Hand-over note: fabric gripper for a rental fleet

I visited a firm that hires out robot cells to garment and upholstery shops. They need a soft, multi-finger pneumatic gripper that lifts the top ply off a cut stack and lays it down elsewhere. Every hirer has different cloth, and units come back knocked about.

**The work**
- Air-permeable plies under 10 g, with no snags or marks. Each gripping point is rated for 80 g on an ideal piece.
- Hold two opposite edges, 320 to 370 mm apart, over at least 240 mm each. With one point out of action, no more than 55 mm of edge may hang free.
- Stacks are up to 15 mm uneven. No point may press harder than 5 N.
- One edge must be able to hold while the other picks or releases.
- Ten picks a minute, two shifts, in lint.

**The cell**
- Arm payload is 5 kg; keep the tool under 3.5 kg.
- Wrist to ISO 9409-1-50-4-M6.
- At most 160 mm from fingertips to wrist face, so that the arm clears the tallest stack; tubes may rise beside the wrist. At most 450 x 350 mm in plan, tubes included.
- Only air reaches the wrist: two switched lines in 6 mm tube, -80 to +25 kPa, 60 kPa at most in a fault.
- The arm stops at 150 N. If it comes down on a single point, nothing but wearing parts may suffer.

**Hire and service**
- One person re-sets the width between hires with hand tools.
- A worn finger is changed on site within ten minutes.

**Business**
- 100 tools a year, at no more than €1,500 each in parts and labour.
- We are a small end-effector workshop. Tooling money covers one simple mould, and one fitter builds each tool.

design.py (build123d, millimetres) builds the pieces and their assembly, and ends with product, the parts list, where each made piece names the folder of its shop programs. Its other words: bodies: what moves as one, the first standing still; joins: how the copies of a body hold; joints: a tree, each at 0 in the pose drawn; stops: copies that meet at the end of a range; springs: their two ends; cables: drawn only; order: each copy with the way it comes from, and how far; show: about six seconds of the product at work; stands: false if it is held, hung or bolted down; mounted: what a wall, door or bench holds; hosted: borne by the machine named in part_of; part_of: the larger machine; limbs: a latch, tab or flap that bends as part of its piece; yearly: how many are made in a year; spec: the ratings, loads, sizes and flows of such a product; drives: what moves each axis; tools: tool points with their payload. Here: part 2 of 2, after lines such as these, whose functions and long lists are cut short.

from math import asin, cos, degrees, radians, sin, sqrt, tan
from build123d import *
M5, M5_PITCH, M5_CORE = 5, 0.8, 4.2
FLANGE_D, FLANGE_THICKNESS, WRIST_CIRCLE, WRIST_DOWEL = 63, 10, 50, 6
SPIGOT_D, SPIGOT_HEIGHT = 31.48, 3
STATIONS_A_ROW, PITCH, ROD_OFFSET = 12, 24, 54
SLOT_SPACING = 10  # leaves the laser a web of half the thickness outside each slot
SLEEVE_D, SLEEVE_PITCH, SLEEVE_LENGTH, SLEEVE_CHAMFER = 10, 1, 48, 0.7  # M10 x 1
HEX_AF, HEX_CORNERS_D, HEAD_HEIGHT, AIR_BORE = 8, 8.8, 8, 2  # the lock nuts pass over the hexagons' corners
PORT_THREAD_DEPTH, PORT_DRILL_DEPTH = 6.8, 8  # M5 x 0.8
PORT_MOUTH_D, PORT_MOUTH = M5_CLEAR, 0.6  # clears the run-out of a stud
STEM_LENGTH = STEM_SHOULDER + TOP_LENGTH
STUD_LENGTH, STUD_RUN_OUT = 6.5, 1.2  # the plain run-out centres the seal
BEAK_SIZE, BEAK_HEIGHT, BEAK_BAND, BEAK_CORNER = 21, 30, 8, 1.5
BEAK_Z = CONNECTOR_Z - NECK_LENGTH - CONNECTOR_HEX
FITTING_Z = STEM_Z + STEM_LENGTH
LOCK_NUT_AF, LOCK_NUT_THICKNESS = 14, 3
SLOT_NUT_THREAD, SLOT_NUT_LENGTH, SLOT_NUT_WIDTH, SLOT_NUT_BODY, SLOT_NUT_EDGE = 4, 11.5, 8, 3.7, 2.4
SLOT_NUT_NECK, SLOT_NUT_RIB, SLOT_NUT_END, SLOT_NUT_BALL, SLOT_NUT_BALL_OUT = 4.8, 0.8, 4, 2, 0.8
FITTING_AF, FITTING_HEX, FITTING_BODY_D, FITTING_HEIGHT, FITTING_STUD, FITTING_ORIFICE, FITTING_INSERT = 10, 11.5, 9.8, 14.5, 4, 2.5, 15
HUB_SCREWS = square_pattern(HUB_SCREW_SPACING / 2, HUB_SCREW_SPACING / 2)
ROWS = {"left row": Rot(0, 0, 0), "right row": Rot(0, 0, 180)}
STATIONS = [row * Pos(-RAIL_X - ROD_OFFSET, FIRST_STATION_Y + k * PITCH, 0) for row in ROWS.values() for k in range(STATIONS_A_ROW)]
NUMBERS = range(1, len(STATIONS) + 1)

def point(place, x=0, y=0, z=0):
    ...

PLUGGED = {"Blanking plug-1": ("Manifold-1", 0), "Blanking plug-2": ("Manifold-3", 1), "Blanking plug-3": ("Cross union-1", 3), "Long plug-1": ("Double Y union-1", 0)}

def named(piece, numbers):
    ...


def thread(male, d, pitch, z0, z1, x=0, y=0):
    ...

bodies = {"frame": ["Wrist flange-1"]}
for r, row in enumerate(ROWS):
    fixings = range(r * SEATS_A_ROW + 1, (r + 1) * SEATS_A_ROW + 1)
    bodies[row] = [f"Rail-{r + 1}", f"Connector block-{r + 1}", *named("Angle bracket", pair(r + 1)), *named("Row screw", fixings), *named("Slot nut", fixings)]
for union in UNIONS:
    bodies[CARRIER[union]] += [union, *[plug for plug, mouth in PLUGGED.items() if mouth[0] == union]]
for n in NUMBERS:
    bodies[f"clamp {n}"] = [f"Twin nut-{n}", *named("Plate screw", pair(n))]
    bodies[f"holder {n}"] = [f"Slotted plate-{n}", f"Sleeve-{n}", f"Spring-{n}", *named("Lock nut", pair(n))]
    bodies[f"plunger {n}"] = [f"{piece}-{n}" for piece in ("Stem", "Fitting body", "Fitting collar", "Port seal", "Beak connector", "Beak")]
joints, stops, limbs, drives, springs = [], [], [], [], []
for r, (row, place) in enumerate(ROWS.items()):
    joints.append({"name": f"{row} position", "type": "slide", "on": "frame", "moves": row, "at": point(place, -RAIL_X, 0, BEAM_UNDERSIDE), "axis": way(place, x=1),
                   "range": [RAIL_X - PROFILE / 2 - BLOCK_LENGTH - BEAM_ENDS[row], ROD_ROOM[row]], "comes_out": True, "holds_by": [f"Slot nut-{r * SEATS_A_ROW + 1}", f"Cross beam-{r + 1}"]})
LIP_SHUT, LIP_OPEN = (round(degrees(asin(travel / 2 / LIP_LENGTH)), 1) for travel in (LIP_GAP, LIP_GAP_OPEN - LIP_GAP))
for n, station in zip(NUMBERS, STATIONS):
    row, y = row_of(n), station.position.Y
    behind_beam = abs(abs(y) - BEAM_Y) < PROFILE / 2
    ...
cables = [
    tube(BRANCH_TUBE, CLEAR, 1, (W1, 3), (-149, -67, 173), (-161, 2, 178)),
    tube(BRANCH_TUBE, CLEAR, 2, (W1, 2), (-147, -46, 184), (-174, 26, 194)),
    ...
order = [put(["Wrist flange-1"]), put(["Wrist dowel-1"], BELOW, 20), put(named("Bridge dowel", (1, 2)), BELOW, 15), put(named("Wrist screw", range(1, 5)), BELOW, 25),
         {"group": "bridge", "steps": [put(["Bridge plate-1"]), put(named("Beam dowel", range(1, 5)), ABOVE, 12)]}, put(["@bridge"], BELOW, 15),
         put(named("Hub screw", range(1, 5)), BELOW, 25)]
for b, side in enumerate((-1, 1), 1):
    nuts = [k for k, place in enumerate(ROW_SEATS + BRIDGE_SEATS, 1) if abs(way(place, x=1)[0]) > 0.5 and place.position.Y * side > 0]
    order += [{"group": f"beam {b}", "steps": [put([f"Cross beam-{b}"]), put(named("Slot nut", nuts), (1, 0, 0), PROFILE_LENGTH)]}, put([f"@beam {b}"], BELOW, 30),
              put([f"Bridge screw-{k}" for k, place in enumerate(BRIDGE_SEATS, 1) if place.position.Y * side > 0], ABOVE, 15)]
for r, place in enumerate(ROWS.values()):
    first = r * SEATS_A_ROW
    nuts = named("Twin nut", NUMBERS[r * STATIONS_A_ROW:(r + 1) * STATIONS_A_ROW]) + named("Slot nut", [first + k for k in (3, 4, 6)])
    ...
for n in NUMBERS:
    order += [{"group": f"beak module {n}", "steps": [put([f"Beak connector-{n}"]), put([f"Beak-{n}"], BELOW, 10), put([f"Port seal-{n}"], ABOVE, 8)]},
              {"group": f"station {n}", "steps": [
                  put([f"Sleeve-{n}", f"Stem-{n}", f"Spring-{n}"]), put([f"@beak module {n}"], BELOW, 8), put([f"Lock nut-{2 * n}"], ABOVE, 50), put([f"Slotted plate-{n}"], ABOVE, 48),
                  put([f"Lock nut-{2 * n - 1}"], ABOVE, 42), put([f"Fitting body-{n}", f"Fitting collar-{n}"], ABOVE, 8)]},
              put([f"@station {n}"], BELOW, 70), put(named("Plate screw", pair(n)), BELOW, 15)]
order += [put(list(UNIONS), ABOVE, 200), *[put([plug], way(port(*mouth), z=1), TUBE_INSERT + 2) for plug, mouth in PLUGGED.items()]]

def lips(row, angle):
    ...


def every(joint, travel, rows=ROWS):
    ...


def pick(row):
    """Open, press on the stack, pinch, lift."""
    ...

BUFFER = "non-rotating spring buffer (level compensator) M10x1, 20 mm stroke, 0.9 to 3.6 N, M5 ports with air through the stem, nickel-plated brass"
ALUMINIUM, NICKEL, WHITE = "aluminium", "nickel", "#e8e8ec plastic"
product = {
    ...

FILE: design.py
    "part_of": "six-axis collaborative arm with a pneumatic control unit",
    "stands": False,
    "mounted": ["Wrist flange-1", *named("Wrist screw", range(1, 5))],
    "pieces": {
        "Wrist flange": {"folder": "wrist_flange", "material": "aluminium 6061-T6", "finish": ALUMINIUM,
                         "threads": [thread(False, M5, M5_PITCH, 0, FLANGE_THICKNESS + SPIGOT_HEIGHT, x, y) for x, y in HUB_SCREWS]},
        "Bridge plate": {"folder": "bridge_plate", "material": "aluminium 6061-T6", "finish": ALUMINIUM},
        "Cross beam": {"folder": "profile", "material": "aluminium 6063-T6", "finish": ALUMINIUM},
        "Rail": {"folder": "profile", "material": "aluminium 6063-T6", "finish": ALUMINIUM},
        "Angle bracket": {"folder": "angle_bracket", "material": "aluminium 6063-T6", "finish": ALUMINIUM},
        "Connector block": {"folder": "connector_block", "material": "aluminium 6061-T6", "finish": ALUMINIUM},
        "Slotted plate": {"folder": "slotted_plate", "material": "aluminium 6061-T6", "finish": ALUMINIUM},
        "Beak connector": {"folder": "beak_connector", "material": "brass C360", "finish": NICKEL, "threads": [thread(True, M5, M5_PITCH, STUD_RUN_OUT, STUD_LENGTH)]},
        "Beak": {"folder": "beak", "material": "silicone", "finish": "black rubber"},
        "Sleeve": {"bought": BUFFER, "material": "brass", "finish": NICKEL, "grams": 15, "threads": [thread(True, SLEEVE_D, SLEEVE_PITCH, 0, SLEEVE_LENGTH)]},
        "Stem": {"bought": BUFFER, "material": "brass", "finish": NICKEL, "grams": 18,
                 "threads": [thread(False, M5, M5_PITCH, PORT_MOUTH, PORT_THREAD_DEPTH), thread(False, M5, M5_PITCH, STEM_LENGTH - PORT_MOUTH, STEM_LENGTH - PORT_THREAD_DEPTH)]},
        "Spring": {"bought": BUFFER, "material": "stainless steel 304", "finish": "stainless steel", "grams": 0.6},
        "Wrist screw": {"bought": "ISO4762 M6x10", "finish": "stainless steel", "hosted": True},
        "Hub screw": {"bought": "ISO4762 M5x16", "finish": "stainless steel"},
        "Bridge screw": {"bought": "ISO4762 M4x10", "finish": "stainless steel"},
        "Plate screw": {"bought": "ISO4762 M4x10", "finish": "stainless steel"},
        "Row screw": {"bought": "ISO4762 M4x8", "finish": "stainless steel"},
        "Wrist dowel": {"bought": "ISO2338 6x12"},
        "Bridge dowel": {"bought": "ISO2338 4x12"},
        "Beam dowel": {"bought": "ISO2338 5x10"},
        "Slot nut": {"bought": "T-slot nut for profile, slot 5, M4, drop-in with ball, steel", "material": "mild steel", "finish": "zinc steel", "grams": 2.4,
                     "threads": [thread(False, SLOT_NUT_THREAD, 0.7, SLOT_NUT_RIB, -SLOT_NUT_BODY)]},
        "Twin nut": {"bought": "twin T-slot nut for profile, slot 5, 2 x M4 at 10, 20 long, slide-in, steel", "material": "mild steel", "finish": "zinc steel", "grams": 4.2,
                     "threads": [thread(False, SLOT_NUT_THREAD, 0.7, SLOT_NUT_RIB, -SLOT_NUT_BODY, side * SLOT_SPACING / 2) for side in (-1, 1)]},
        "Lock nut": {"bought": "thin lock nut M10x1, 14 across flats, 3 thick, chamfered on both faces, brass", "material": "brass", "finish": NICKEL, "grams": 2.3,
                     "threads": [thread(False, SLEEVE_D, SLEEVE_PITCH, 0, LOCK_NUT_THICKNESS)]},
        "Port seal": {"bought": "flat sealing washer for M5 air ports, 5 x 7.8 x 1, nitrile-bonded fibre", "material": "rubber NBR", "finish": "#a0402c plastic",
                      "grams": 0.05},
        "Fitting body": {"bought": "push-in pneumatic fitting M5, 4 mm tube, straight, full hexagon, with seal, vacuum to 10 bar", "material": "brass", "finish": NICKEL, "grams": 6,
                         "threads": [thread(True, M5, M5_PITCH, 0, -FITTING_STUD)]},
        "Fitting collar": {"bought": "push-in pneumatic fitting M5, 4 mm tube, straight, full hexagon, with seal, vacuum to 10 bar", "material": "pom", "finish": WHITE, "grams": 0.2},
        "Manifold": {"bought": "push-in manifold, 6 mm through, five 4 mm branches, vacuum to 10 bar", "material": "PBT", "finish": WHITE, "grams": 20},
        "Double Y union": {"bought": "push-in double Y union, 6 mm to four 4 mm, vacuum to 10 bar", "material": "PBT", "finish": WHITE, "grams": 14},
        "Y union": {"bought": "push-in Y union, 4 mm, vacuum to 10 bar", "material": "PBT", "finish": WHITE, "grams": 5},
        "Cross union": {"bought": "push-in cross union, 6 mm, vacuum to 10 bar", "material": "PBT", "finish": WHITE, "grams": 9},
        "Straight union": {"bought": "push-in straight union, 6 mm, vacuum to 10 bar", "material": "PBT", "finish": WHITE, "grams": 4},
        "Blanking plug": {"bought": "push-in blanking plug, 6 mm", "material": "PBT", "finish": WHITE, "grams": 0.7},
        "Long plug": {"bought": "push-in blanking plug with grip, 6 mm", "material": "PBT", "finish": WHITE, "grams": 1.8},
    },
    "bodies": bodies,
    "joins": [["Wrist dowel-1", "Wrist flange-1", "press"], *[[dowel, "Wrist flange-1", "press"] for dowel in named("Bridge dowel", (1, 2))],
              *[[dowel, "Bridge plate-1", "press"] for dowel in named("Beam dowel", range(1, 5))], *[[f"Beak-{n}", f"Beak connector-{n}", "snap"] for n in NUMBERS],
              *[[plug, union, "press"] for plug, (union, _) in PLUGGED.items()]],  # the socket's claw ring grips a plug
    "joints": joints,
    "stops": stops,
    "limbs": limbs,
    "drives": drives,
    "springs": springs,
    "cables": cables,
    "order": order,
    # A beak is rated for 80 g on an ideal piece; a ply of cloth weighs under 10 g
    "tools": [{"on": f"Beak-{n}", "at": point(station, z=BEAK_Z - BEAK_HEIGHT), "payload_kg": 0.08} for n, station in zip(NUMBERS, STATIONS)],
    # Set the rows to the cloth's width; the left row picks a ply and holds it while the right row picks another; each lets go in its turn
    "show": [{"move": {"left row position": -15, "right row position": 10, **every("offset", -8)}, "seconds": 0.8}, *pick("left row"), *pick("right row"),
             *[{"move": lips(row, -LIP_OPEN), "seconds": 0.4} for row in ROWS],
             {"move": {"left row position": 0, "right row position": 0, **every("offset", 0), **lips("left row", 0), **lips("right row", 0)}, "seconds": 0.8}],
    "spec": {"grams": 3000,
             "mates": [["Wrist flange-1", "PCD 50"]],
             "loads": [{"on": "Stem-1", "newtons": 150, "way": [0, 0, 1]}],  # the arm's force limit on one rod at the end of its stroke
             "flows": [{"of": "air", "bar": 0.8, "in": point(station, z=FITTING_Z + FITTING_HEIGHT), "out": point(station, z=BEAK_Z - BEAK_BAND), "bore": AIR_BORE}
                       for station in STATIONS[::STATIONS_A_ROW]]},
}
